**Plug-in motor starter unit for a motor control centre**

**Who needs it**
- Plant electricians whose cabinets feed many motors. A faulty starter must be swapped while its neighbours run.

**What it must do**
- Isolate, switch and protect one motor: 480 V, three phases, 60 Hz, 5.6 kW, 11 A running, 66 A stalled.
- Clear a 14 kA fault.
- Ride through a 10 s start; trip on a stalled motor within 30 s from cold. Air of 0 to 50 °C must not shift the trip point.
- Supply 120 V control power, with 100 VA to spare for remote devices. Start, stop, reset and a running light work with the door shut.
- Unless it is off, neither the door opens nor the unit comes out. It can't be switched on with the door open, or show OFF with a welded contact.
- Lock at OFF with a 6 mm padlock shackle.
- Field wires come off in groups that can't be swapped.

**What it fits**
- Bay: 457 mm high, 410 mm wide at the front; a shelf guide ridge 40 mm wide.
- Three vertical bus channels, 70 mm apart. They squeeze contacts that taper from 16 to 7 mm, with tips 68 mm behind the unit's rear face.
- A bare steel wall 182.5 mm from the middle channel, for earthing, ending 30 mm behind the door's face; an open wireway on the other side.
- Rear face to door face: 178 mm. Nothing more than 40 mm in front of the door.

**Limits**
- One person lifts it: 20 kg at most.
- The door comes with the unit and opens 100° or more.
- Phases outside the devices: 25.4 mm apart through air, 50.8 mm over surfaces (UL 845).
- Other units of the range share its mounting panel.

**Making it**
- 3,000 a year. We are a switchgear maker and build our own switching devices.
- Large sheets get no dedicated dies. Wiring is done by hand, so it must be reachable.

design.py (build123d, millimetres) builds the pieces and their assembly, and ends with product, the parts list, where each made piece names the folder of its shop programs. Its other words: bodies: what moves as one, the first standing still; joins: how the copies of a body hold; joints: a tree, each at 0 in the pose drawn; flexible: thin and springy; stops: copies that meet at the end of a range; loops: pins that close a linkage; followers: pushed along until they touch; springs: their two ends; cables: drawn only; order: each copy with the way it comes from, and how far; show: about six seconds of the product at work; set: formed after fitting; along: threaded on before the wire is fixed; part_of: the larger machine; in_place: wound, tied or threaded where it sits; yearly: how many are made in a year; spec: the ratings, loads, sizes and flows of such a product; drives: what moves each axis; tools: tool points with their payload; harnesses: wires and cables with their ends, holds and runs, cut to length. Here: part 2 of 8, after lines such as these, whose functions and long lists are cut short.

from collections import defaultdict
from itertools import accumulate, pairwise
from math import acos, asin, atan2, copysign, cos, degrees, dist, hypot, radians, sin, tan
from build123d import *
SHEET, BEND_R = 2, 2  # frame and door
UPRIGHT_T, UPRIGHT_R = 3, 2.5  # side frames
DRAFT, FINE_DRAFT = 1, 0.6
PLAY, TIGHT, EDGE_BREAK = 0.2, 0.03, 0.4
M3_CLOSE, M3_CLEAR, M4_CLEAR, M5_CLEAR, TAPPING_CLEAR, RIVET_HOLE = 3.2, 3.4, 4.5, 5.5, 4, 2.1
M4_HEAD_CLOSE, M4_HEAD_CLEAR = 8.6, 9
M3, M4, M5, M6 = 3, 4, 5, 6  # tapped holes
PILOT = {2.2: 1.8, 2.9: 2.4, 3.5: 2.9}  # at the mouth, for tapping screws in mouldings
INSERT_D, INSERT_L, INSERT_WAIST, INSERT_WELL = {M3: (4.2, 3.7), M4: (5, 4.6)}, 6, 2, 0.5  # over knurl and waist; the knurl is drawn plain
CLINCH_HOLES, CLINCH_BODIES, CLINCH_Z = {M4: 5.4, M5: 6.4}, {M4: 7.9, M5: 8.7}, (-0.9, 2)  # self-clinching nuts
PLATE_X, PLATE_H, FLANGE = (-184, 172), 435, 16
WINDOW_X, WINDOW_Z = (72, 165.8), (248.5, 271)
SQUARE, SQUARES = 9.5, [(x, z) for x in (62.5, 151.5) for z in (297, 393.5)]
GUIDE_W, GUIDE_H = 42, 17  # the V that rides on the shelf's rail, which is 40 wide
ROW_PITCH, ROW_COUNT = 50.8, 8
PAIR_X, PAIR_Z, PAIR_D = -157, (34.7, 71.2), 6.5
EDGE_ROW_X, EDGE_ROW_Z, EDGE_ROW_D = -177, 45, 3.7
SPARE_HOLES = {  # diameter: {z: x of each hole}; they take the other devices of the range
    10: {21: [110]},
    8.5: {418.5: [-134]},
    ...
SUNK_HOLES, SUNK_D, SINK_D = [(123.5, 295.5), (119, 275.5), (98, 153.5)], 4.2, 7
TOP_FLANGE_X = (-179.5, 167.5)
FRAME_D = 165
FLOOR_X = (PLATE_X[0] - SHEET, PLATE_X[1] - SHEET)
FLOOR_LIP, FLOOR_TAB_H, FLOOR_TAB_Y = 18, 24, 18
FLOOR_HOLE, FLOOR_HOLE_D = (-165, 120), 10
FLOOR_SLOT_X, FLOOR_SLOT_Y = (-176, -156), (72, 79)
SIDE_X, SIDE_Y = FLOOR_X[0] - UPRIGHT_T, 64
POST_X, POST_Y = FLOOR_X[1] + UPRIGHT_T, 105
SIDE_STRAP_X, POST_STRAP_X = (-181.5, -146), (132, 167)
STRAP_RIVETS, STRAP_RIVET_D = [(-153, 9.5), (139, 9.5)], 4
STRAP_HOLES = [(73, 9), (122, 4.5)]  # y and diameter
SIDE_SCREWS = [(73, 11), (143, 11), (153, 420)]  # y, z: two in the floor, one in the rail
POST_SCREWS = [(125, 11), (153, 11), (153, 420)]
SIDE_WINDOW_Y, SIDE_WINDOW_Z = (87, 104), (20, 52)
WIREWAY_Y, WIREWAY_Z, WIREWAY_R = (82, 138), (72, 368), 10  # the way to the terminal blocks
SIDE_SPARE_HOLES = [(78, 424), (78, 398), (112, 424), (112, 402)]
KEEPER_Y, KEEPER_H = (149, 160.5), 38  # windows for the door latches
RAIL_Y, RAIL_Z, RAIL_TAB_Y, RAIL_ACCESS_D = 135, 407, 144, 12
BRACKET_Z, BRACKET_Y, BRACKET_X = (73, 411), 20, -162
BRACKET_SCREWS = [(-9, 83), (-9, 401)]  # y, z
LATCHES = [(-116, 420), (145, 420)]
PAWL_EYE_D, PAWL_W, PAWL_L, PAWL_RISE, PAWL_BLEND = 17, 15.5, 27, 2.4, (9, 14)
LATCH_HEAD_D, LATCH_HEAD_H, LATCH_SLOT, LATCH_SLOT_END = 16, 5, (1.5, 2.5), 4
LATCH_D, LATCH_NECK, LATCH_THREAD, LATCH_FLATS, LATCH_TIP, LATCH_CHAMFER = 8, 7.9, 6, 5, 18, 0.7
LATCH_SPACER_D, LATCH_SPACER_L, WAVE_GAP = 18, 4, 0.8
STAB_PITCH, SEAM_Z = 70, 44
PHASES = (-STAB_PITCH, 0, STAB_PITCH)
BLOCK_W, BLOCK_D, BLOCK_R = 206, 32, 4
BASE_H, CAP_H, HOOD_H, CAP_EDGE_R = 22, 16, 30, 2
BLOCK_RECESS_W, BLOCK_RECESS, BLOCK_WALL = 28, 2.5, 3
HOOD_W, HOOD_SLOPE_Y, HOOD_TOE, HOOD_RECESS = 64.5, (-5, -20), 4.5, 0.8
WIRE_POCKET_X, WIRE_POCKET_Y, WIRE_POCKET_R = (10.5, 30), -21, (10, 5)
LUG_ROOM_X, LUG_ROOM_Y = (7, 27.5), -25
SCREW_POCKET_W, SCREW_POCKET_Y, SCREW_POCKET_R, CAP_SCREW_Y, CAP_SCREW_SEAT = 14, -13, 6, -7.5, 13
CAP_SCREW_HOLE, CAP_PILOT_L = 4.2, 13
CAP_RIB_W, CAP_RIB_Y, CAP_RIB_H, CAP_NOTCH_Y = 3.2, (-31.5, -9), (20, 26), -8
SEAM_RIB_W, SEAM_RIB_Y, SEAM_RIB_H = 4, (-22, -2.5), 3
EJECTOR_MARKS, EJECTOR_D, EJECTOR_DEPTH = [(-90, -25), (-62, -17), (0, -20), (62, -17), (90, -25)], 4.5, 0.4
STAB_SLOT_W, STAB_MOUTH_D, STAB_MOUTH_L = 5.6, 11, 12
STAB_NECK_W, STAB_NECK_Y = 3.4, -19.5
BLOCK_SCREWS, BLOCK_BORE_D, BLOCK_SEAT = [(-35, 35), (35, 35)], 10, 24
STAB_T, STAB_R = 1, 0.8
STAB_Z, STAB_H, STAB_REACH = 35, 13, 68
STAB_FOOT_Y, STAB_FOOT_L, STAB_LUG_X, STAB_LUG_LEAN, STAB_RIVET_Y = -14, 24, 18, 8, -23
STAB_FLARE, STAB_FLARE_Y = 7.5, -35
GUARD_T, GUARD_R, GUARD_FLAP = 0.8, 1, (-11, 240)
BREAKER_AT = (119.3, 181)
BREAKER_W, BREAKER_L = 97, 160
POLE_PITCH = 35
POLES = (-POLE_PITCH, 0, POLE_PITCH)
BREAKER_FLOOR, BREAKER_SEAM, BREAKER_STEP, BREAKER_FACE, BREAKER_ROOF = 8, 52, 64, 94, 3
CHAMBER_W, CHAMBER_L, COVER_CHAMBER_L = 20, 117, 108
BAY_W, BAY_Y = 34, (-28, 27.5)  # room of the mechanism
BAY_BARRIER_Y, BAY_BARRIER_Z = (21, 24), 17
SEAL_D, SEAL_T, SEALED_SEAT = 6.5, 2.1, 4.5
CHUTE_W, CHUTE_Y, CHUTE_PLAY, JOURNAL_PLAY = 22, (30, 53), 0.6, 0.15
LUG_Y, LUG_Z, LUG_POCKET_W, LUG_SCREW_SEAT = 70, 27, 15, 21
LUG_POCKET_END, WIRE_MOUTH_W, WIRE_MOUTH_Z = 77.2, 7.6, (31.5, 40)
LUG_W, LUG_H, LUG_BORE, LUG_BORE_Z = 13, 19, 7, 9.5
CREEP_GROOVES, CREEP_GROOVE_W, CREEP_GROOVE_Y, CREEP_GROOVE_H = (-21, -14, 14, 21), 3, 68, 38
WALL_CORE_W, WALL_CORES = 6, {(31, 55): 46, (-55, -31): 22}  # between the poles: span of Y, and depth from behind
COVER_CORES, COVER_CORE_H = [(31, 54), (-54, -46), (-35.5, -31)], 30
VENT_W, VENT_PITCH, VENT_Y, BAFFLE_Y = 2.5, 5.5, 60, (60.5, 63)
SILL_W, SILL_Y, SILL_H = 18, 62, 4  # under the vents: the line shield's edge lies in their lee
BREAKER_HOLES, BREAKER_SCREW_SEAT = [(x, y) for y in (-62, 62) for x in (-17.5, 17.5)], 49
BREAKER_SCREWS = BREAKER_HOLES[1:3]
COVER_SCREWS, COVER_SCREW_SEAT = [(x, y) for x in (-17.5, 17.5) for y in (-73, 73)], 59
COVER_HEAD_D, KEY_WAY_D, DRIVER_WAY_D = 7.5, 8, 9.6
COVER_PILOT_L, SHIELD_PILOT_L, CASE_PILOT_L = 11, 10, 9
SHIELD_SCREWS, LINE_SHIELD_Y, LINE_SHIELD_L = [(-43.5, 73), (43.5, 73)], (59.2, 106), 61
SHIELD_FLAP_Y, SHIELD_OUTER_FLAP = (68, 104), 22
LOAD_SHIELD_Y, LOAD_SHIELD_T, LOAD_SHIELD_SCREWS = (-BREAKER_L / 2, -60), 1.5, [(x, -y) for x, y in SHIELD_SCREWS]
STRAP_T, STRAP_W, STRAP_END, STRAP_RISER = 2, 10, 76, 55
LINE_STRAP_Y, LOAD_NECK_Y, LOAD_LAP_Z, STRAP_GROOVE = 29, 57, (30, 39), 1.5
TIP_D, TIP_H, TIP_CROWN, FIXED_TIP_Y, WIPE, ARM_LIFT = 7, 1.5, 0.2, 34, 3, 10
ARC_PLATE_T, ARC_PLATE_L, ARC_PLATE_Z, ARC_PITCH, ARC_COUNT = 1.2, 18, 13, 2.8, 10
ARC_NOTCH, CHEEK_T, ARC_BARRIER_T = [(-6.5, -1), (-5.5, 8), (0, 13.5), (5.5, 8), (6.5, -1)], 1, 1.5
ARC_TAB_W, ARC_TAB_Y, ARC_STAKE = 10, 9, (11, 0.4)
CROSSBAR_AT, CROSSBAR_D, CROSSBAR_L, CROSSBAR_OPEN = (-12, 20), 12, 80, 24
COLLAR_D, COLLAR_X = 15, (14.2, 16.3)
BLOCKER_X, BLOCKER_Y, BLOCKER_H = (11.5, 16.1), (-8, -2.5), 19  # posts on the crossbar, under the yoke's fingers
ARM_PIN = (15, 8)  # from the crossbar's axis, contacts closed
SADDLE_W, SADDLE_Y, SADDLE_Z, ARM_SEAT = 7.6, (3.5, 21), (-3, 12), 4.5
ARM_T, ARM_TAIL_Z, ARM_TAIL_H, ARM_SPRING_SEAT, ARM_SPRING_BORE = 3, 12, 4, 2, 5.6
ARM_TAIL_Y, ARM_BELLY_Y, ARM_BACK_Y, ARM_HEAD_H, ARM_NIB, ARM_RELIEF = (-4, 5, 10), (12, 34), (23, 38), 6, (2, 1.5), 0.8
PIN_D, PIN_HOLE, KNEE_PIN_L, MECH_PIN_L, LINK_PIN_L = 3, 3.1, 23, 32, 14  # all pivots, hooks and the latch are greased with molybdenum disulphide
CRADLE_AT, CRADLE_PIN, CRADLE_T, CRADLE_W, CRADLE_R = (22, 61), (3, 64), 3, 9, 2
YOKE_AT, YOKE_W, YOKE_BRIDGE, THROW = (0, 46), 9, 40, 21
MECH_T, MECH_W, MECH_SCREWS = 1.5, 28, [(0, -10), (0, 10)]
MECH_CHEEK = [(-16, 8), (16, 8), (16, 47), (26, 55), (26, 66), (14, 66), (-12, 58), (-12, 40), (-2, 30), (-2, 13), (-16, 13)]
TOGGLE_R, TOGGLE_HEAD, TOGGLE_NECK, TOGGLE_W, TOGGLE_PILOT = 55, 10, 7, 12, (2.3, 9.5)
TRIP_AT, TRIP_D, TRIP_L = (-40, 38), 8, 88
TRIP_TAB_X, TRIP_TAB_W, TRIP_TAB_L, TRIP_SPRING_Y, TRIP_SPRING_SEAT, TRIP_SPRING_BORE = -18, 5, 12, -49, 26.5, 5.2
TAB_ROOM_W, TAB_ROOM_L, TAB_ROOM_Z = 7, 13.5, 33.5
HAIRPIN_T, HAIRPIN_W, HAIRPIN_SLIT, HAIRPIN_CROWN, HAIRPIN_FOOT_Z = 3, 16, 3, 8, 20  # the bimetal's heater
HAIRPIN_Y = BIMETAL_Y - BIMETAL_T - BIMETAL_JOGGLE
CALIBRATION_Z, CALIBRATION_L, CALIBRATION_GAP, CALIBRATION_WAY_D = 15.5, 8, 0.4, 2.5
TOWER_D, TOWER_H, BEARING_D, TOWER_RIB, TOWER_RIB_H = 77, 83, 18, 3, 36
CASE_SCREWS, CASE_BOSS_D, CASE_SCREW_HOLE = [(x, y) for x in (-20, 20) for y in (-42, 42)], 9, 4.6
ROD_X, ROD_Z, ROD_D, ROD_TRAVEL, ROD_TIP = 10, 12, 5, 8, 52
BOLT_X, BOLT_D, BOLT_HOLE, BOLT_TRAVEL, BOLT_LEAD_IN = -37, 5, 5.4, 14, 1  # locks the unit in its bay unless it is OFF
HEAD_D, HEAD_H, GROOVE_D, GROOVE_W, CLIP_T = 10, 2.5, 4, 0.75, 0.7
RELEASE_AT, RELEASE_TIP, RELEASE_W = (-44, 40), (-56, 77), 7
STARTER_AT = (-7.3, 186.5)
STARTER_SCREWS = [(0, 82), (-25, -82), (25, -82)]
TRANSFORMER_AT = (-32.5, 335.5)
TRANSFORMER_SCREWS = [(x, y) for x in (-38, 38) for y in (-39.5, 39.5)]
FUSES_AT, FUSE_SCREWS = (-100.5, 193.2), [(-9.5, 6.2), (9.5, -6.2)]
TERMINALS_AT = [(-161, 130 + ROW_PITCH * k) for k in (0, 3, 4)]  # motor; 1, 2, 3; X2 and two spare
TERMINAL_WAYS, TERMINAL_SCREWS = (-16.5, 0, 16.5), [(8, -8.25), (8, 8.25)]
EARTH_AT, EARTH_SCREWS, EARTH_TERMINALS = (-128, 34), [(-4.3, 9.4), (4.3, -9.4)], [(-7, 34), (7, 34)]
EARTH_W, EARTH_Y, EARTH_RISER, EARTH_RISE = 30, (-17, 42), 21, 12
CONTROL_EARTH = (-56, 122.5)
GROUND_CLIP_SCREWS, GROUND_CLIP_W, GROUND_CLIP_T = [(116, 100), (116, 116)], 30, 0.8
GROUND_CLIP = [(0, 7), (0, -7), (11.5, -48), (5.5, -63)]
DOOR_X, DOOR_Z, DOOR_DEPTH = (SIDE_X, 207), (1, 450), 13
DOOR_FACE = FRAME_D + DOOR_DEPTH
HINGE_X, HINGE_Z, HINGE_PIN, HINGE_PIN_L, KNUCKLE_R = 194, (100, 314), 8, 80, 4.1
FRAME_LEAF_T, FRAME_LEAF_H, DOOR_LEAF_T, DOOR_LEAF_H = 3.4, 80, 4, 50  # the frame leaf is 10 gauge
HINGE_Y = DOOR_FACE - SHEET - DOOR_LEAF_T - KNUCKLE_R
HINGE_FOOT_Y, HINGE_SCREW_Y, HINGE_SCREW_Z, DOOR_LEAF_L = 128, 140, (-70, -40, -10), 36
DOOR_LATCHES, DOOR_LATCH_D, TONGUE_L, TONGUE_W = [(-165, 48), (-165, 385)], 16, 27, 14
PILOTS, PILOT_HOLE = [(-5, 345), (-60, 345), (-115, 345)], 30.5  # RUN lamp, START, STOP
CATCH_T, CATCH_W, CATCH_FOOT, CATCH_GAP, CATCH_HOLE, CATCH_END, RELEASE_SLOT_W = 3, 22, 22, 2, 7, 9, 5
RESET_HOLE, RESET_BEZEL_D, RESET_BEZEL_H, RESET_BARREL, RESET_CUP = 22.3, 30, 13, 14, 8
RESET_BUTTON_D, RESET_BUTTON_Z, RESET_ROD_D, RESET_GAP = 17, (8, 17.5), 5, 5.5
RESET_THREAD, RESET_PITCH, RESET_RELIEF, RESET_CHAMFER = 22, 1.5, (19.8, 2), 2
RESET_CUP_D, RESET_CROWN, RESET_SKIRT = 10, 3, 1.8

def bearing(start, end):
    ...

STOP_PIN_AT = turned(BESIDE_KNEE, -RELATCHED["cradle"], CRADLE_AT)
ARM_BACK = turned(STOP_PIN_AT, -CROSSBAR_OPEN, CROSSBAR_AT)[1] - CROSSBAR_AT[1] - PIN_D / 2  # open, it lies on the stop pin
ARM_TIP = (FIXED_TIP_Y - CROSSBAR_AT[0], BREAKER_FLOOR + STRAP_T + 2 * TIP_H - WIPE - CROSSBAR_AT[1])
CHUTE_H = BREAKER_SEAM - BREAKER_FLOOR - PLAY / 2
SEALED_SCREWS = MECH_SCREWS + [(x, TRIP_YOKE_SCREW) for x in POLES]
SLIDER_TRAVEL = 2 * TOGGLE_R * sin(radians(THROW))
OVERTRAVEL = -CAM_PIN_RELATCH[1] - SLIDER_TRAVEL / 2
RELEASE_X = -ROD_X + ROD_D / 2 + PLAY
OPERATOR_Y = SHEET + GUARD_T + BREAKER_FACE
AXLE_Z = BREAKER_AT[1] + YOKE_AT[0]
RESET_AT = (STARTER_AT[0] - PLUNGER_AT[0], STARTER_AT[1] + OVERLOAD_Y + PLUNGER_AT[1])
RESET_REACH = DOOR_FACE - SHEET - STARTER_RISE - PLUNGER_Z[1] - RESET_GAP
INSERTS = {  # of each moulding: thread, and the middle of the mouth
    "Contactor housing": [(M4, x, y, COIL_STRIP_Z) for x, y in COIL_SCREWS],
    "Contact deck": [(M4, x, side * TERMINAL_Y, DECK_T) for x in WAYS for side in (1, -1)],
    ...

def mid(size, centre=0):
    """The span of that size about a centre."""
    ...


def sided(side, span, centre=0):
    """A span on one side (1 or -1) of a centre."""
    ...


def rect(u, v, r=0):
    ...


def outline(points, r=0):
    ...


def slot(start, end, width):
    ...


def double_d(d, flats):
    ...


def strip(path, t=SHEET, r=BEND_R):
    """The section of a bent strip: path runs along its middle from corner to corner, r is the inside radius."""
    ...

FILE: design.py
def lay(solid, span, axis, mode):
    """Adds a feature that was grown from z = 0 to the piece in hand, from span[0] toward span[1] along the axis."""
    plane, sense = {"X": (Plane.YZ, 1), "Y": (Plane.XZ, -1), "Z": (Plane.XY, 1)}[axis]
    if (span[1] - span[0]) * sense < 0:
        solid = solid.mirror(Plane.XY)
    add(plane.offset(sense * span[0]).location * solid, mode=mode)


def pad(sketch, span, axis="Z", draft=0, mode=Mode.ADD):
    """Extrudes a sketch over a span; with draft it narrows from the span's start."""
    with BuildPart() as feature:
        extrude(sketch, abs(span[1] - span[0]), dir=(0, 0, 1))
    walls = feature.faces().filter_by(Plane.XY, reverse=True)
    lay(feature.solid().draft(walls, Plane.XY, draft) if draft else feature.part, span, axis, mode)


def cut(sketch, span, axis="Z", draft=0):
    pad(sketch, span, axis, draft, Mode.SUBTRACT)


def parted(sketch, width, axis="Z", draft=DRAFT, mode=Mode.ADD):
    """A pad with draft both ways from a parting in its middle."""
    for side in (1, -1):
        pad(sketch, (0, side * width / 2), axis, draft, mode)


def boss(points, d, span, axis="Z", draft=0, mode=Mode.ADD):
    length = abs(span[1] - span[0])
    with BuildPart() as feature:
        with Locations(*[(u, v, length / 2) for u, v in points]):
            if draft:
                Cone(d / 2, d / 2 - length * tan(radians(draft)), length)
            else:
                Cylinder(d / 2, length)
    lay(feature.part, span, axis, mode)


def bore(points, d, span, axis="Z", draft=0):
    boss(points, d, span, axis, draft, Mode.SUBTRACT)


def make_insert(d):
    """Moulded in: the knurl takes the screw's torque, the waist its pull."""
    (knurl, waist), (low, high) = INSERT_D[d], mid(INSERT_WAIST, INSERT_L / 2)
    with BuildPart() as insert:
        for size, span in ((knurl, (0, low)), (waist, (low, high)), (knurl, (high, INSERT_L))):
            boss(AXIS, size, span)
        bore(AXIS, d, (0, INSERT_L))
    return insert.part


def inserts_in(piece):
    return [Pos(x, y, face - INSERT_L) * make_insert(d) for d, x, y, face in INSERTS[piece]]


def insert_holes(piece):
    """The room of a moulding's inserts, and of the pins that carry them in the mould."""
    add(inserts_in(piece), mode=Mode.SUBTRACT)
    for d, x, y, face in INSERTS[piece]:
        bore([(x, y)], d, (face, face - INSERT_L - INSERT_WELL))


def on_plate(at, points):
    """x and z of points that are given in the axes of the device at that place."""
    return [(at[0] - x, at[1] + y) for x, y in points]


AXIS = [(0, 0)]

# Frame


def make_back_plate():
    left, right, half, through = PLATE_X[0] + SHEET / 2, PLATE_X[1] - SHEET / 2, SHEET / 2, (0, SHEET)
    shoulder = PLATE_H - SHEET - BEND_R
    with BuildPart() as plate:
        pad(strip([(left, -FLANGE), (left, half), (right, half), (right, FLANGE)]), (0, shoulder))
        pad(strip([(half, shoulder), (half, PLATE_H - half), (FLANGE, PLATE_H - half)]), TOP_FLANGE_X, "X")
        cut(rect(WINDOW_X, WINDOW_Z), through, "Y")
        cut(rect(mid(GUIDE_W), (0, GUIDE_H)), through, "Y")
        for x, z in SQUARES:
            cut(rect(mid(SQUARE, x), mid(SQUARE, z)), through, "Y")
        bore([(PAIR_X, z + ROW_PITCH * k) for z in PAIR_Z for k in range(ROW_COUNT)], PAIR_D, through, "Y")
        bore([(EDGE_ROW_X, EDGE_ROW_Z + ROW_PITCH * k) for k in range(ROW_COUNT)], EDGE_ROW_D, through, "Y")
        for d, rows in SPARE_HOLES.items():
            bore([(x, z) for z, row in rows.items() for x in row], d, through, "Y")
        bore(SUNK_HOLES, SUNK_D, through, "Y")
        bore(SUNK_HOLES, SINK_D, (0, (SINK_D - SUNK_D) / 2), "Y", draft=45)
        bore(LATCHES, LATCH_D + PLAY, through, "Y")
        bore([*BLOCK_SCREWS, CONTROL_EARTH, *on_plate(STARTER_AT, STARTER_SCREWS), *on_plate(TRANSFORMER_AT, TRANSFORMER_SCREWS),
              *on_plate(EARTH_AT, EARTH_SCREWS)], M5, through, "Y")
        bore(on_plate(BREAKER_AT, BREAKER_SCREWS) + on_plate(FUSES_AT, FUSE_SCREWS), M4, through, "Y")
        bore(BRACKET_SCREWS, M4, mid(SHEET, left), "X")
        bore(STRAP_RIVETS, STRAP_RIVET_D + PLAY, (PLATE_H - SHEET, PLATE_H))
    return plate.part


def make_floor_pan():
    left, right, half = FLOOR_X[0] + SHEET / 2, FLOOR_X[1] - SHEET / 2, SHEET / 2
    section = [(left, FLOOR_LIP), (left, half), (-GUIDE_W / 2, half), (0, GUIDE_H), (GUIDE_W / 2, half), (right, half), (right, FLOOR_LIP)]
    with BuildPart() as floor:
        pad(strip(section), (SHEET, FRAME_D), "Y")
        pad(rect((-FLANGE, FLOOR_TAB_Y), (SHEET + BEND_R + half, FLOOR_TAB_H)), mid(SHEET, left), "X")  # laps the plate's left flange
        pad(rect((-FLANGE, 0), (half, FLOOR_TAB_H)), mid(SHEET, left), "X")
        cut(rect((FLOOR_X[1] - 3 * SHEET, FLOOR_X[1]), (0, SHEET + BEND_R)), (0, FLOOR_LIP))  # clears the plate's right bend
        cut(rect(FLOOR_SLOT_X, FLOOR_SLOT_Y), (0, SHEET))
        bore([FLOOR_HOLE], FLOOR_HOLE_D, (0, SHEET))
        bore(SIDE_SCREWS[:2], M5_CLEAR, mid(SHEET, left), "X")
        bore(POST_SCREWS[:2], M5_CLEAR, mid(SHEET, right), "X")
    return floor.part


def frame_upright(outside, strap_x, start):
    """An upright whose top folds over and runs back to the plate as a strap; x = 0 is its outer face."""
    strap = [x - outside for x in strap_x]
    wall = UPRIGHT_T / 2 if strap[0] > 0 else -UPRIGHT_T / 2
    top = PLATE_H + UPRIGHT_T / 2
    through = mid(UPRIGHT_T, top)
    pad(strip([(wall, 0), (wall, top), (max(strap, key=abs), top)], UPRIGHT_T, UPRIGHT_R), (start, FRAME_D), "Y")
    pad(rect(strap, (0, start)), through)
    bore([(x - outside, y) for x, y in STRAP_RIVETS if strap_x[0] < x < strap_x[1]], STRAP_RIVET_D + PLAY, through)
    for y, d in STRAP_HOLES:
        bore([(sum(strap) / 2, y)], d, through)


def make_side_frame():
    wall = (0, UPRIGHT_T)
    with BuildPart() as frame:
        frame_upright(SIDE_X, SIDE_STRAP_X, SIDE_Y)
        bore(SIDE_SCREWS, M5_CLEAR, wall, "X")
        bore(SIDE_SPARE_HOLES, M4_CLEAR, wall, "X")
        cut(rect(SIDE_WINDOW_Y, SIDE_WINDOW_Z), wall, "X")
        cut(rect(WIREWAY_Y, WIREWAY_Z, WIREWAY_R), wall, "X")
        for _, z in DOOR_LATCHES:
            cut(rect(KEEPER_Y, mid(KEEPER_H, z)), wall, "X")
    return frame.part


def make_hinge_frame():
    wall = (-UPRIGHT_T, 0)
    with BuildPart() as frame:
        frame_upright(POST_X, POST_STRAP_X, POST_Y)
        bore(POST_SCREWS, M5_CLEAR, wall, "X")
        bore([(HINGE_SCREW_Y, z + down) for z in HINGE_Z for down in HINGE_SCREW_Z], M5_CLEAR, wall, "X")
        bore(GROUND_CLIP_SCREWS, CLINCH_HOLES[M4], wall, "X")
        bore([(BREAKER_AT[0] - BOLT_X - POST_X, OPERATOR_Y + ROD_Z)], BOLT_HOLE, (PLATE_H, PLATE_H + UPRIGHT_T))  # guides the shelf bolt
    return frame.part


def make_top_rail():
    """Its origin is on its top front edge."""
    left, right, half = FLOOR_X[0] + SHEET / 2, FLOOR_X[1] - SHEET / 2, SHEET / 2
    tab, bend = RAIL_TAB_Y - FRAME_D, SHEET + BEND_R
    with BuildPart() as rail:
        pad(strip([(left, tab), (left, -half), (right, -half), (right, tab)]), (RAIL_Z - PLATE_H, -bend))
        pad(strip([(-half, -bend), (-half, -half), (RAIL_Y - FRAME_D, -half)]), (left + bend, right - bend), "X")
        bore([(x, z - PLATE_H) for x, z in LATCHES], RAIL_ACCESS_D, (-SHEET, 0), "Y")  # a screwdriver's way to the latch shafts
        for x, (y, z) in ((left, SIDE_SCREWS[2]), (right, POST_SCREWS[2])):
            bore([(y - FRAME_D, z - PLATE_H)], M5_CLEAR, mid(SHEET, x), "X")
    return rail.part


def make_terminal_bracket():
    """x = 0 lies on the plate's left flange."""
    half = SHEET / 2
    with BuildPart() as bracket:
        pad(strip([(-half, -FLANGE), (-half, BRACKET_Y - half), (BRACKET_X - PLATE_X[0], BRACKET_Y - half)]), BRACKET_Z)
        bore(BRACKET_SCREWS, M4_CLEAR, (-SHEET, 0), "X")
        bore([(x - PLATE_X[0], z) for at in TERMINALS_AT for x, z in on_plate(at, TERMINAL_SCREWS)], CLINCH_HOLES[M4], (BRACKET_Y - SHEET, BRACKET_Y), "Y")
    return bracket.part


def make_latch_shaft():
    """z = 0 is the plate's rear face. The slot runs out at the pawl's side only, and shows where that points."""
    neck = SHEET + WAVE_GAP
    top = neck + LATCH_HEAD_H
    with BuildPart() as shaft:
        boss(AXIS, LATCH_HEAD_D, (neck, top))
        boss(AXIS, LATCH_NECK, (-LATCH_SPACER_L, neck))
        boss(AXIS, LATCH_THREAD, (-LATCH_TIP, -LATCH_SPACER_L))
        ends = shaft.edges().filter_by(GeomType.CIRCLE).sort_by(Axis.Z)
        chamfer([ends[0], ends[-1]], LATCH_CHAMFER)
        for side in (1, -1):
            cut(rect(sided(side, (LATCH_FLATS / 2, LATCH_D)), mid(LATCH_D)), (-LATCH_TIP, -LATCH_SPACER_L))
        cut(slot((0, -LATCH_HEAD_D), (0, LATCH_SLOT_END), LATCH_SLOT[0]), (top - LATCH_SLOT[1], top))
    return shaft.part


def pawl_blank(height):
    with BuildPart() as blank:
        boss(AXIS, PAWL_EYE_D, (0, height))
        pad(rect(mid(PAWL_W), (-PAWL_L, 0)), (0, height))
        fillet(blank.edges().filter_by(Axis.Z).group_by(Axis.Y)[0], 2)
        cut(double_d(LATCH_THREAD + PLAY / 2, LATCH_FLATS + PLAY / 2), (0, height))
    return blank.part


def pawl_form(half, reach, height):
    """A layer that is flat at the eye and blends into the finger's V."""
    rise = 2 * half * PAWL_RISE / PAWL_W
    with BuildPart() as form:
        for side in (1, -1):
            flat, bent = [outline([(0, 0), (side * half, z), (side * half, z + height), (0, height)]) for z in (0, rise)]
            loft([Plane.XZ.offset(along) * flank for along, flank in zip((-half, *PAWL_BLEND, reach), (flat, flat, bent, bent))], ruled=True)
    return form.part


def make_latch_pawl():
    """The finger is pressed to a shallow V, whose flanks lead it in behind the cabinet's edge."""
    with BuildPart() as pawl:
        add(pawl_form(PAWL_EYE_D, 2 * PAWL_L, SHEET))
        add(pawl_blank(2 * SHEET + PAWL_RISE), mode=Mode.INTERSECT)
    return pawl.part


def make_ground_clip():
    """Age-hardened strip like the stabs', drawn free: its hump stands 4.5 beyond the hinge screws, and the bay's side presses it in by 2.5,
    with 16 N and 220 MPa, from long before the stabs meet the bus. The guide's play of 1 either way makes that 10 to 22 N, and 310 MPa at most.
    The origin is between its screws."""
    with BuildPart() as clip:
        pad(strip(GROUND_CLIP, GROUND_CLIP_T, 8 * GROUND_CLIP_T), mid(GROUND_CLIP_W))
        bore([(0, z) for z in mid(dist(*GROUND_CLIP_SCREWS))], M4_CLEAR, mid(GROUND_CLIP_T), "X")
    return clip.part

def make_earth_bar():
    low, high = SHEET / 2, EARTH_RISE - SHEET / 2
    with BuildPart() as bar:
        pad(strip([(EARTH_Y[0], low), (EARTH_RISER, low), (EARTH_RISER, high), (EARTH_Y[1], high)]), mid(EARTH_W), "X")
        bore(EARTH_SCREWS, M5_CLEAR, (0, SHEET))
        bore(EARTH_TERMINALS, CLINCH_HOLES[M5], mid(SHEET, high))
    return bar.part


# Stabs


def block_body(height):
    """The outside of the stab base or cap from the seam, with a recess at each phase for the bus's shroud."""
    with BuildPart() as body:
        pad(rect(mid(BLOCK_W), (-BLOCK_D, 2 * BLOCK_R), BLOCK_R), (0, height), draft=DRAFT)
        if height > 0:
            fillet(body.edges().group_by(Axis.Z)[-1], CAP_EDGE_R)
        for x in PHASES:
            cut(rect(mid(BLOCK_RECESS_W, x), (-2 * BLOCK_D, BLOCK_RECESS - BLOCK_D)), (0, height), draft=-DRAFT)
        split(bisect_by=Plane.XZ)  # the flat back lies on the plate
    return body.part


def make_stab_base():
    floor, level = STAB_Z - STAB_H / 2 - SEAM_Z, BLOCK_SCREWS[0][1] - SEAM_Z
    front = BLOCK_RECESS - BLOCK_D
    with BuildPart() as base:
        add(block_body(-BASE_H))
        for x in PHASES:
            for side in (1, -1):
                cut(rect(sided(side, LUG_ROOM_X, x), (LUG_ROOM_Y, -BLOCK_WALL), 2), (0, floor), draft=FINE_DRAFT)
            cut(rect(mid(3 * LUG_ROOM_X[0], x), mid(STAB_T + 4 * PLAY, STAB_FOOT_Y - STAB_T / 2)), (0, floor), draft=FINE_DRAFT)  # holds the feet
            cut(rect(mid(STAB_SLOT_W, x), (-BLOCK_D, STAB_NECK_Y)), (0, floor), draft=FINE_DRAFT)
            cut(rect(mid(STAB_NECK_W, x), (-BLOCK_D, STAB_FOOT_Y)), (0, floor), draft=FINE_DRAFT)  # keeps the feet off the walls between the phases
        for x in mid(STAB_PITCH):
            cut(rect(mid(SEAM_RIB_W + 2 * PLAY, x), (SEAM_RIB_Y[0] - PLAY, SEAM_RIB_Y[1] + PLAY), 1), (0, -SEAM_RIB_H - PLAY), draft=DRAFT)
        bore([(x, level) for x in PHASES], STAB_MOUTH_D, (front, front + STAB_MOUTH_L), "Y", DRAFT)
        bore([(x, CAP_SCREW_Y) for x in PHASES], PILOT[3.5], (0, -CAP_PILOT_L), draft=FINE_DRAFT)
        screws = [(x, level) for x, _ in BLOCK_SCREWS]
        bore(screws, BLOCK_BORE_D, (-BLOCK_D, -BLOCK_SEAT), "Y", FINE_DRAFT)
        bore(screws, M5_CLEAR + 0.5, (-BLOCK_SEAT, 0), "Y", FINE_DRAFT)
    return base.part


def make_stab_cap():
    (ridge, toe), (inner, outer) = HOOD_SLOPE_Y, WIRE_POCKET_X
    with BuildPart() as hood:
        pad(rect(mid(HOOD_W), (toe, BLOCK_WALL)), (CAP_H / 2, HOOD_H), draft=DRAFT)
        cut(outline([(ridge, HOOD_H), (toe, CAP_H + HOOD_TOE), (toe, HOOD_H)]), mid(STAB_PITCH), "X")
        split(bisect_by=Plane.XZ)
    with BuildPart() as rib:
        pad(rect(mid(CAP_RIB_W), CAP_RIB_Y, 1), (CAP_H - CAP_EDGE_R, CAP_RIB_H[1]), draft=DRAFT)
        cut(outline([*zip(CAP_RIB_Y, CAP_RIB_H), (CAP_RIB_Y[0], CAP_RIB_H[1])]), mid(CAP_RIB_W), "X")
    with BuildSketch() as wire_pockets:
        add(rect((inner, outer), (WIRE_POCKET_Y, -BLOCK_WALL)))
        for corner, radius in (((inner, WIRE_POCKET_Y), WIRE_POCKET_R[0]), ((outer, WIRE_POCKET_Y), WIRE_POCKET_R[1]), ((outer, -BLOCK_WALL), BLOCK_WALL)):
            fillet(wire_pockets.vertices().sort_by_distance(corner)[0], radius)
        mirror(about=Plane.YZ)
    with BuildSketch() as screw_pocket:
        add(rect(mid(SCREW_POCKET_W), (SCREW_POCKET_Y, HOOD_RECESS - BLOCK_WALL)))
        fillet(screw_pocket.vertices().group_by(Axis.Y)[0], SCREW_POCKET_R)
    with BuildPart() as room:
        pad(wire_pockets.sketch.faces()[0], (HOOD_H, 0), draft=DRAFT)
        pad(wire_pockets.sketch.faces()[1], (HOOD_H, 0), draft=DRAFT)
        pad(rect(mid(2 * outer), (-BLOCK_D, -BLOCK_WALL), BLOCK_WALL), (HOOD_H, CAP_H), draft=DRAFT)
        pad(screw_pocket.sketch, (HOOD_H, CAP_SCREW_SEAT), draft=DRAFT)
    with BuildPart() as cap:
        add(block_body(CAP_H))
        with Locations(*[(x, 0) for x in PHASES]):
            add(hood.part)
            add(room.part, mode=Mode.SUBTRACT)
        with Locations(*[(x, 0) for x in mid(STAB_PITCH)]):  # ribs and a notch lengthen the creepage from phase to phase
            add(rib.part)
        for x in mid(STAB_PITCH):
            cut(rect(mid(CAP_RIB_W, x), (CAP_NOTCH_Y, 1)), (CAP_H, CAP_H / 2), draft=DRAFT)
            pad(rect(mid(SEAM_RIB_W, x), SEAM_RIB_Y, 1), (0, -SEAM_RIB_H), draft=DRAFT)
        for x in PHASES:
            tongue = rect(mid(STAB_SLOT_W - 2 * PLAY, x), (BLOCK_RECESS - BLOCK_D, STAB_NECK_Y - PLAY))
            pad(tongue, (0, STAB_Z + STAB_H / 2 + PLAY - SEAM_Z), draft=DRAFT)  # holds the stab down
        bore([(x, CAP_SCREW_Y) for x in PHASES], CAP_SCREW_HOLE, (CAP_SCREW_SEAT, 0), draft=FINE_DRAFT)
        bore(EJECTOR_MARKS, EJECTOR_D, (CAP_H, CAP_H - EJECTOR_DEPTH))
    return cap.part


def make_stab_leaf():
    """Its origin is the corner between the foot's back and the face that lies on the other leaf."""
    half, nose = STAB_T / 2, STAB_T / 2 - STAB_REACH - STAB_FOOT_Y
    flare = (STAB_FLARE, STAB_FLARE_Y - STAB_FOOT_Y)
    radius = STAB_R + half
    centre = (half + radius, nose + radius)
    slant = bearing(centre, flare) + degrees(asin(radius / dist(centre, flare)))
    heel = (centre[0] + radius * tan(radians(slant / 2)), nose)
    with BuildPart() as leaf:
        pad(strip([(STAB_FOOT_L, -half), (half, -half), (half, nose), heel, flare], STAB_T, STAB_R), mid(STAB_H))
        bore([(STAB_LUG_X, 0)], M5_CLEAR, (-STAB_T, 0), "Y")
        bore([(STAB_RIVET_Y - STAB_FOOT_Y, 0)], RIVET_HOLE, (0, STAB_T), "X")
    return leaf.part


def make_window_guard():
    """Lies under the breaker and folds out over the window's lower edge, whose middle is its origin."""
    x, z = sum(WINDOW_X) / 2, WINDOW_Z[0]
    sheet, fold = SHEET + GUARD_T / 2, GUARD_R + GUARD_T / 2
    section = [(sheet, BREAKER_AT[1] - BREAKER_L / 2 - z), (sheet, fold), (-fold, fold), (GUARD_FLAP[0], GUARD_FLAP[1] - z)]
    with BuildPart() as guard:
        pad(strip(section, GUARD_T, GUARD_R), mid(WINDOW_X[1] - WINDOW_X[0] - 1), "X")
        bore([(u - x, v - z) for u, v in on_plate(BREAKER_AT, BREAKER_SCREWS)], M4_CLEAR, mid(GUARD_T, sheet), "Y")
    return guard.part


# Door


def make_door():
    """y = 0 is its face."""
    half, bend, through = SHEET / 2, SHEET + BEND_R + 0.5, (-SHEET, 0)
    (left, right), (low, high) = DOOR_X, DOOR_Z
    with BuildPart() as door:
        pad(strip([(left + half, -DOOR_DEPTH), (left + half, -half), (right - half, -half), (right - half, -DOOR_DEPTH)]), (low + bend, high - bend))
        pad(strip([(-DOOR_DEPTH, low + half), (-half, low + half), (-half, high - half), (-DOOR_DEPTH, high - half)]), (left + bend, right - bend), "X")
        for x in (left + half, right - half):  # the flanges close the corners
            pad(rect((-DOOR_DEPTH, -bend), (low + SHEET + 0.5, high - SHEET - 0.5)), mid(SHEET, x), "X")
        for z in (low + half, high - half):
            pad(rect(DOOR_X, (-DOOR_DEPTH, -bend)), mid(SHEET, z))
        bore([(BREAKER_AT[0], AXLE_Z)], TOWER_D + 2, through, "Y")
        lever_x, lever_z = BREAKER_AT[0] - RELEASE_X - half, AXLE_Z + RELEASE_TIP[0]
        cut(slot((lever_x, lever_z - RELEASE_W), (lever_x, AXLE_Z), RELEASE_SLOT_W), through, "Y")  # a screwdriver's way to the release lever
        bore(PILOTS, PILOT_HOLE, through, "Y")
        bore([RESET_AT], RESET_HOLE, through, "Y")
        bore(DOOR_LATCHES, DOOR_LATCH_D + 0.3, through, "Y")
    return door.part


def make_frame_leaf():
    """Its origin is on the hinge's axis, at its top."""
    curl, foot = KNUCKLE_R + FRAME_LEAF_T / 2, POST_X + FRAME_LEAF_T / 2 - HINGE_X
    section = [(foot, HINGE_FOOT_Y - HINGE_Y), (foot, -curl), (curl, -curl), (curl, curl), (-curl, curl), (-curl, 0)]
    with BuildPart() as leaf:
        pad(strip(section, FRAME_LEAF_T, KNUCKLE_R), (-FRAME_LEAF_H, 0))
        bore([(HINGE_SCREW_Y - HINGE_Y, z) for z in HINGE_SCREW_Z], M5_CLEAR, mid(FRAME_LEAF_T, foot), "X")
    return leaf.part


def make_door_leaf():
    curl = KNUCKLE_R + DOOR_LEAF_T / 2
    with BuildPart() as leaf:
        pad(strip([(-DOOR_LEAF_L, curl), (curl, curl), (curl, -curl), (-curl, -curl), (-curl, 0)], DOOR_LEAF_T, KNUCKLE_R), (0, DOOR_LEAF_H))
    return leaf.part


def make_door_catch():
    """Reaches from the door's inside to the interlock rod. At OFF it swings 2 clear of that rod's tip, and 2.5 clear of the guide rod's."""
    reach, half = OPERATOR_Y + ROD_Z - DOOR_FACE + SHEET, CATCH_T / 2
    with BuildPart() as catch:
        pad(strip([(-half, CATCH_FOOT), (-half, half), (reach - CATCH_END, half)], CATCH_T, CATCH_T), mid(CATCH_W), "X")
        bore([(0, reach)], CATCH_HOLE, (0, CATCH_T))
    return catch.part


def make_reset_bezel():
    with BuildPart() as bezel:
        boss(AXIS, RESET_BEZEL_D, (0, RESET_BEZEL_H))
        chamfer(bezel.edges().sort_by(Axis.Z)[-1], RESET_CHAMFER)
        boss(AXIS, RESET_THREAD, (-RESET_BARREL, -RESET_RELIEF[1]))
        chamfer(bezel.edges().sort_by(Axis.Z)[0], 1)
        boss(AXIS, RESET_RELIEF[0], (-RESET_RELIEF[1], 0))
        bore(AXIS, RESET_BUTTON_D + 1, (0, RESET_BEZEL_H))
        bore(AXIS, RESET_CUP_D, (-RESET_CUP, 0))
        bore(AXIS, RESET_ROD_D + PLAY, (-RESET_BARREL, 0))
    return bezel.part


def make_reset_button():
    """The spring bears on its hub, and its skirt is the stop."""
    height = RESET_BUTTON_Z[1] - RESET_BUTTON_Z[0]
    room = height - RESET_CROWN
    with BuildPart() as button:
        boss(AXIS, RESET_BUTTON_D, (0, height), draft=DRAFT)
        fillet(button.edges().sort_by(Axis.Z)[-1], 1.5)
        bore(AXIS, RESET_BUTTON_D - 2 * RESET_SKIRT, (0, room), draft=DRAFT)
        boss(AXIS, RESET_CUP_D, (room, 0), draft=DRAFT)
        fillet(button.edges().filter_by_position(Axis.Z, room - 0.1, room + 0.1), RESET_SKIRT / 3)
        bore(AXIS, RESET_ROD_D + 0.04, (0, room), draft=FINE_DRAFT)  # takes the rod's knurled end
    return button.part


def make_reset_rod():
    """z = 0 is the door's face."""
    with BuildPart() as rod:
        boss(AXIS, RESET_ROD_D, (-RESET_REACH, RESET_BUTTON_Z[1] - RESET_CROWN))
        chamfer(rod.edges().filter_by(GeomType.CIRCLE), EDGE_BREAK)
        clip_groove(-RESET_BARREL - CLIP_T)
    return rod.part


def groove(d, span):
    bore(AXIS, 2 * d, span)
    boss(AXIS, d, span)


def clip_groove(start):
    """The groove for an E-clip DIN 6799 4."""
    groove(GROOVE_D, mid(GROOVE_W, start + CLIP_T / 2))


# Breaker


def journal(at, d, span):
    """A round-bottomed slot from the base's seam down to a shaft."""
    half = d / 2 + JOURNAL_PLAY
    flare = half + (BREAKER_SEAM - at[1]) * tan(radians(FINE_DRAFT))
    bore([at], 2 * half, span, "X")
    cut(outline([(at[0] - half, at[1]), (at[0] + half, at[1]), (at[0] + flare, BREAKER_SEAM), (at[0] - flare, BREAKER_SEAM)]), span, "X")


def make_breaker_base(drilled=True):
    room, end, seat = (BREAKER_SEAM, BREAKER_FLOOR), BREAKER_L / 2 + 2, LUG_Z - STRAP_T
    with BuildPart() as base:
        pad(rect(mid(BREAKER_W), mid(BREAKER_L), 2), (BREAKER_SEAM, 0), draft=FINE_DRAFT)
        cut(rect(mid(BAY_W), BAY_Y), room, draft=FINE_DRAFT)
        for x in POLES:
            cut(rect(mid(CHAMBER_W, x), mid(CHAMBER_L)), room, draft=FINE_DRAFT)
            cut(rect(mid(CHUTE_W + 2 * (ARC_STAKE[1] + CHUTE_PLAY), x), (CHUTE_Y[0] - CHUTE_PLAY, CHUTE_Y[1] + CHUTE_PLAY)), room, draft=FINE_DRAFT)
            for side in (1, -1):  # a pocket for each lug, with a groove for its strap and a mouth for its wire, and one behind it for its screw
                cut(rect(mid(LUG_POCKET_W, x), sided(side, (STRAP_RISER, LUG_POCKET_END))), (BREAKER_SEAM, seat + STRAP_GROOVE), draft=FINE_DRAFT)
                cut(rect(mid(STRAP_W + 2 * PLAY, x), sided(side, (STRAP_RISER, STRAP_END + 2 * PLAY))), (seat + STRAP_GROOVE, seat), draft=DRAFT)
                cut(rect(mid(WIRE_MOUTH_W, x), sided(side, (LUG_Y, end))), (BREAKER_SEAM, WIRE_MOUTH_Z[0]), draft=FINE_DRAFT)
                cut(rect(mid(LUG_POCKET_W, x), sided(side, (LUG_Y - LUG_POCKET_W / 2, end))), (0, LUG_SCREW_SEAT), draft=DRAFT)
        for side in (1, -1):
            for x in CREEP_GROOVES:
                cut(rect(mid(CREEP_GROOVE_W, x), sided(side, (CREEP_GROOVE_Y, end))), (0, CREEP_GROOVE_H), draft=FINE_DRAFT)
            for span, depth in WALL_CORES.items():
                cut(rect(mid(WALL_CORE_W, side * POLE_PITCH / 2), span, 2), (0, depth), draft=DRAFT)
        pad(rect(mid(BAY_W + 1), BAY_BARRIER_Y), (BREAKER_FLOOR, BAY_BARRIER_Z), draft=DRAFT)  # parts the live mechanism from the line strap
        journal(CROSSBAR_AT, CROSSBAR_D, mid(2 * POLE_PITCH))
        journal(TRIP_AT, TRIP_D, mid(2 * POLE_PITCH))
        cut(rect(mid(TAB_ROOM_W, TRIP_TAB_X), (TRIP_AT[0] - TAB_ROOM_L, TRIP_AT[0])), (BREAKER_SEAM, TAB_ROOM_Z), draft=FINE_DRAFT)
        bore([(TRIP_TAB_X, TRIP_SPRING_Y)], TRIP_SPRING_BORE, (TRIP_AT[1], TRIP_SPRING_SEAT), draft=FINE_DRAFT)
        bore([(x, side * LUG_Y) for x in POLES for side in (1, -1)], M4_CLEAR, (LUG_SCREW_SEAT, LUG_Z), draft=FINE_DRAFT)
        bore(SEALED_SCREWS, M3_CLEAR, (SEALED_SEAT, BREAKER_FLOOR), draft=FINE_DRAFT)
        bore(SEALED_SCREWS, SEAL_D, (0, SEALED_SEAT), draft=DRAFT)
        bore(BREAKER_HOLES, M4_CLEAR + 1, (0, BREAKER_SCREW_SEAT), draft=FINE_DRAFT)
        bore(BREAKER_HOLES, M4_HEAD_CLEAR, (BREAKER_SEAM, BREAKER_SCREW_SEAT), draft=DRAFT)
        bore(COVER_SCREWS, PILOT[3.5], (BREAKER_SEAM, BREAKER_SEAM - COVER_PILOT_L), draft=FINE_DRAFT)
        if drilled:  # a key's way to the calibration screws
            bore([(x, CALIBRATION_Z) for x in POLES], CALIBRATION_WAY_D, (-LUG_Y, -STRAP_RISER), "Y")
    return base.part


def make_screw_seal():
    """Resin over the head of a live screw, level with the base's back."""
    with BuildPart() as seal:
        boss(AXIS, SEAL_D, (0, SEAL_T), draft=DRAFT)
    return seal.part


def make_breaker_cover():
    """z = 0 is the seam."""
    step, face = BREAKER_STEP - BREAKER_SEAM, BREAKER_FACE - BREAKER_SEAM
    room, wall = (0, face - BREAKER_ROOF), POLE_PITCH - CHAMBER_W / 2
    off, on = mid(SLIDER_TRAVEL + TOGGLE_HEAD + 1, YOKE_AT[0])
    with BuildPart() as cover:
        pad(rect(mid(BREAKER_W), mid(BREAKER_L), 2), (0, face), draft=FINE_DRAFT)
        for side in (1, -1):
            cut(rect(mid(2 * BREAKER_W), sided(side, (CHAMBER_L / 2, BREAKER_L))), (face, step), draft=DRAFT)
        fillet(cover.edges().group_by(Axis.Z)[-1].filter_by(Axis.X), 1)
        for x in POLES:
            pad(rect(mid(SILL_W, x), (STRAP_RISER, SILL_Y)), (step, step + SILL_H), draft=DRAFT)
            cut(rect(mid(CHAMBER_W, x), mid(COVER_CHAMBER_L), 1), room, draft=FINE_DRAFT)
            for k in (-1, 0, 1):  # the arc's gas leaves in front of the line shield
                cut(rect(mid(VENT_W, x + k * VENT_PITCH), (CHUTE_Y[0], VENT_Y)), (0, room[1] - 2), draft=FINE_DRAFT)
        cut(rect(mid(BAY_W), BAY_Y), room, draft=FINE_DRAFT)
        for side in (1, -1):
            for at, d, inner in ((CROSSBAR_AT, CROSSBAR_D, BAY_W / 2), (TRIP_AT, TRIP_D, CHAMBER_W / 2)):  # tongues close the journals
                pad(rect(sided(side, (inner + PLAY, wall - PLAY)), mid(d, at[0])), (0, at[1] + d / 2 + JOURNAL_PLAY - BREAKER_SEAM), draft=FINE_DRAFT)
            for x in POLES:  # baffles part the lugs from the arc chambers, and tongues shut the mouths over the wires
                pad(rect(mid(LUG_POCKET_W - 2 * PLAY, x), sided(side, BAFFLE_Y)), (0, LUG_Z + 0.5 - BREAKER_SEAM), draft=FINE_DRAFT)
                tongue = rect(mid(WIRE_MOUTH_W - 2 * PLAY, x), sided(side, (LUG_POCKET_END, BREAKER_L / 2 - PLAY)))
                pad(tongue, (0, WIRE_MOUTH_Z[1] - BREAKER_SEAM), draft=FINE_DRAFT)
            for span in COVER_CORES:
                cut(rect(mid(WALL_CORE_W, side * POLE_PITCH / 2), span, 2), (0, COVER_CORE_H), draft=DRAFT)
        cut(rect(mid(TOGGLE_W + 1), (off - OVERTRAVEL, on)), (face, room[1]), draft=DRAFT)
        bore([(x, side * LUG_Y) for x in POLES for side in (1, -1)], KEY_WAY_D, (step, 0), draft=DRAFT)  # a key's way to the lugs
        bore(BREAKER_HOLES, DRIVER_WAY_D, (face, 0), draft=FINE_DRAFT)
        bore(COVER_SCREWS, TAPPING_CLEAR, (0, step), draft=FINE_DRAFT)
        bore(COVER_SCREWS, COVER_HEAD_D, (step, COVER_SCREW_SEAT - BREAKER_SEAM), draft=DRAFT)
        bore(SHIELD_SCREWS + LOAD_SHIELD_SCREWS, PILOT[2.9], (step, step - SHIELD_PILOT_L), draft=FINE_DRAFT)
        bore([(x, y + YOKE_AT[0]) for x, y in CASE_SCREWS], PILOT[3.5], (face, face - CASE_PILOT_L), draft=FINE_DRAFT)
    return cover.part


def make_line_shield():
    """Boxes in the line lugs, their key ways and the leads, which stay live with the handle at OFF. z = 0 lies on the cover's step."""
    (start, fold), half, through = LINE_SHIELD_Y, GUARD_T / 2, (0, GUARD_T)
    flap = BREAKER_W / 2 + GUARD_R + half
    with BuildPart() as shield:
        pad(strip([(start, half), (fold, half), (fold, -LINE_SHIELD_L)], GUARD_T, GUARD_R), mid(BREAKER_W), "X")
        pad(strip([(-flap, -SHIELD_OUTER_FLAP), (-flap, half), (flap, half), (flap, -LINE_SHIELD_L)], GUARD_T, GUARD_R), SHIELD_FLAP_Y, "Y")
        for x in POLES:
            cut(rect(mid(SILL_W + 4 * PLAY, x), (start, SILL_Y + PLAY)), through)
        bore(SHIELD_SCREWS, M3_CLEAR, through)
    return shield.part


def make_load_shield():
    """Shuts the key ways of the load lugs, which lie behind the door's slot for the release lever."""
    with BuildPart() as shield:
        pad(rect(mid(BREAKER_W), LOAD_SHIELD_Y, 2), (0, LOAD_SHIELD_T))
        bore(LOAD_SHIELD_SCREWS, M3_CLEAR, (0, LOAD_SHIELD_T))
    return shield.part


def terminal_strap(*corners):
    """From under a lug, which is its origin, through these corners; they are measured from the breaker's middle and back."""
    with BuildPart() as strap:
        pad(strip([(STRAP_END - LUG_Y, -STRAP_T / 2), *[(y - LUG_Y, z - LUG_Z) for y, z in corners]], STRAP_T), mid(STRAP_W), "X")
        bore(AXIS, M4_CLEAR, (-STRAP_T, 0))
    return strap.part


def make_line_strap():
    floor = BREAKER_FLOOR + STRAP_T / 2
    return terminal_strap((STRAP_RISER, LUG_Z - STRAP_T / 2), (STRAP_RISER, floor), (LINE_STRAP_Y, floor))


def make_load_strap():
    """Half of its width rises, to carry the heater's short leg."""
    riser = HAIRPIN_T + STRAP_T / 2 - HAIRPIN_Y
    with BuildPart() as strap:
        add(terminal_strap((riser, LUG_Z - STRAP_T / 2), (riser, LOAD_LAP_Z[1])))
        cut(rect((-STRAP_W, 0), (-LUG_Y, LOAD_NECK_Y - LUG_Y), 1), (-STRAP_T, LUG_H))
    return strap.part


def make_breaker_lug():
    with BuildPart() as lug:
        pad(rect(mid(LUG_W), mid(LUG_W)), (0, LUG_H))
        bore([(0, LUG_BORE_Z)], LUG_BORE, mid(LUG_W), "Y")
        bore(AXIS, M6, (LUG_BORE_Z, LUG_H))
        bore(AXIS, M4, (0, LUG_BORE_Z))
    return lug.part


def make_contact_tip():
    radius, rim = TIP_D / 2, TIP_H - TIP_CROWN
    with BuildPart() as tip:
        with BuildSketch(Plane.XZ):
            with BuildLine():
                Polyline((0, TIP_H), (0, 0), (radius, 0), (radius, rim))
                TangentArc((0, TIP_H), (radius, rim), tangent=(1, 0))
            make_face()
        revolve(axis=Axis.Z)
    return tip.part


def make_crossbar(drilled=True):
    slot_w = ARM_T + 2 * PLAY
    with BuildPart() as bar:
        boss(AXIS, CROSSBAR_D, mid(CROSSBAR_L), "X")
        for side in (1, -1):
            boss(AXIS, CROSSBAR_D, (side * CROSSBAR_L / 2, side * (CROSSBAR_L + 1) / 2), "X", draft=84)  # coned ends leave the mould
            boss(AXIS, COLLAR_D, sided(side, COLLAR_X), "X")
            pad(rect(sided(side, BLOCKER_X), BLOCKER_Y), (0, BLOCKER_H), draft=FINE_DRAFT)
        for x in POLES:
            for z in SADDLE_Z:
                pad(rect(mid(SADDLE_W, x), SADDLE_Y), (0, z), draft=FINE_DRAFT)
            cut(rect(mid(slot_w, x), (0, SADDLE_Y[1] + 1)), (SADDLE_Z[1], ARM_SEAT), draft=FINE_DRAFT)
        bore([(x, 0) for x in POLES], ARM_SPRING_BORE, (CROSSBAR_D / 2, ARM_SPRING_SEAT), draft=DRAFT)
        if drilled:
            bore([ARM_PIN], PIN_HOLE, mid(CROSSBAR_L), "X")
    return bar.part


def make_contact_arm():
    """Its origin is the crossbar's axis. The tail carries the spring that presses the tip down."""
    (end, throat, shoulder), (heel, toe), sole, tail = ARM_TAIL_Y, mid(TIP_D, ARM_TIP[0]), ARM_TIP[1], ARM_TAIL_Z + ARM_TAIL_H
    (left, right), nib = mid(ARM_NIB[0]), ARM_TAIL_Z - ARM_NIB[1]
    shape = [(end, ARM_TAIL_Z), (left, ARM_TAIL_Z), (left, nib), (right, nib), (right, ARM_TAIL_Z), (throat, ARM_TAIL_Z),
             (ARM_BELLY_Y[0], ARM_SEAT + ARM_RELIEF), (ARM_PIN[0], ARM_SEAT), (ARM_BELLY_Y[1], ARM_SEAT), (heel, sole), (toe, sole), (toe, sole + ARM_HEAD_H),
             (ARM_BACK_Y[1], ARM_BACK), (ARM_BACK_Y[0], ARM_BACK), (shoulder, tail), (end, tail)]
    with BuildPart() as arm:
        pad(outline(shape, EDGE_BREAK), mid(ARM_T))
        bore([ARM_PIN], PIN_HOLE, mid(ARM_T))
    return arm.part


def make_arc_plate(staked=True):
    """Its tabs are spread outside the cheeks."""
    head, high = ARC_STAKE if staked else (ARC_TAB_W, ARC_STAKE[0] * ARC_STAKE[1] / ARC_TAB_W)
    with BuildPart() as plate:
        pad(rect(mid(CHUTE_W - 2 * CHEEK_T), (0, ARC_PLATE_L), 1), (0, ARC_PLATE_T))
        pad(rect(mid(CHUTE_W), mid(ARC_TAB_W, ARC_TAB_Y)), (0, ARC_PLATE_T))
        for side in (1, -1):
            pad(rect(sided(side, (CHUTE_W / 2, CHUTE_W / 2 + high)), mid(head, ARC_TAB_Y)), (0, ARC_PLATE_T))
        cut(outline(ARC_NOTCH, 0.8), (0, ARC_PLATE_T))
    return plate.part


def make_arc_cheek():
    with BuildPart() as cheek:
        pad(rect((0, CHUTE_Y[1] - CHUTE_Y[0] - ARC_BARRIER_T), (0, CHUTE_H)), mid(CHEEK_T))
        for k in range(ARC_COUNT):
            z = ARC_PLATE_Z - BREAKER_FLOOR + ARC_PITCH * k
            cut(rect(mid(ARC_TAB_W, ARC_TAB_Y), (z, z + ARC_PLATE_T)), mid(CHEEK_T))
    return cheek.part


def make_arc_barrier():
    """Stands astride the line strap, behind the cheeks, and keeps the arc off the strap's riser; the gas rises between it and the plates."""
    with BuildPart() as barrier:
        pad(rect(mid(CHUTE_W + 2 * ARC_STAKE[1]), (0, CHUTE_H)), (0, ARC_BARRIER_T))
        cut(rect(mid(STRAP_W + 2 * PLAY), (0, STRAP_T + 2 * PLAY)), (0, ARC_BARRIER_T))
    return barrier.part

def make_mechanism_frame():
    """In the breaker's axes. It is live with the middle pole's load side, and stands 13 back from the line strap."""
    wall, web, top = (MECH_W - MECH_T) / 2, BREAKER_FLOOR + MECH_T / 2, BREAKER_FACE
    with BuildPart() as frame:
        pad(strip([(-wall, top), (-wall, web), (wall, web), (wall, top)], MECH_T, MECH_T), BAY_Y, "Y")
        pad(outline(MECH_CHEEK), mid(BAY_W), "X", mode=Mode.INTERSECT)
        bore([CRADLE_AT, STOP_PIN_AT], PIN_D - TIGHT, mid(MECH_W), "X")
        bore([YOKE_AT], PIN_HOLE, mid(MECH_W), "X")
        bore(MECH_SCREWS, M3, mid(MECH_T, web))
    return frame.part
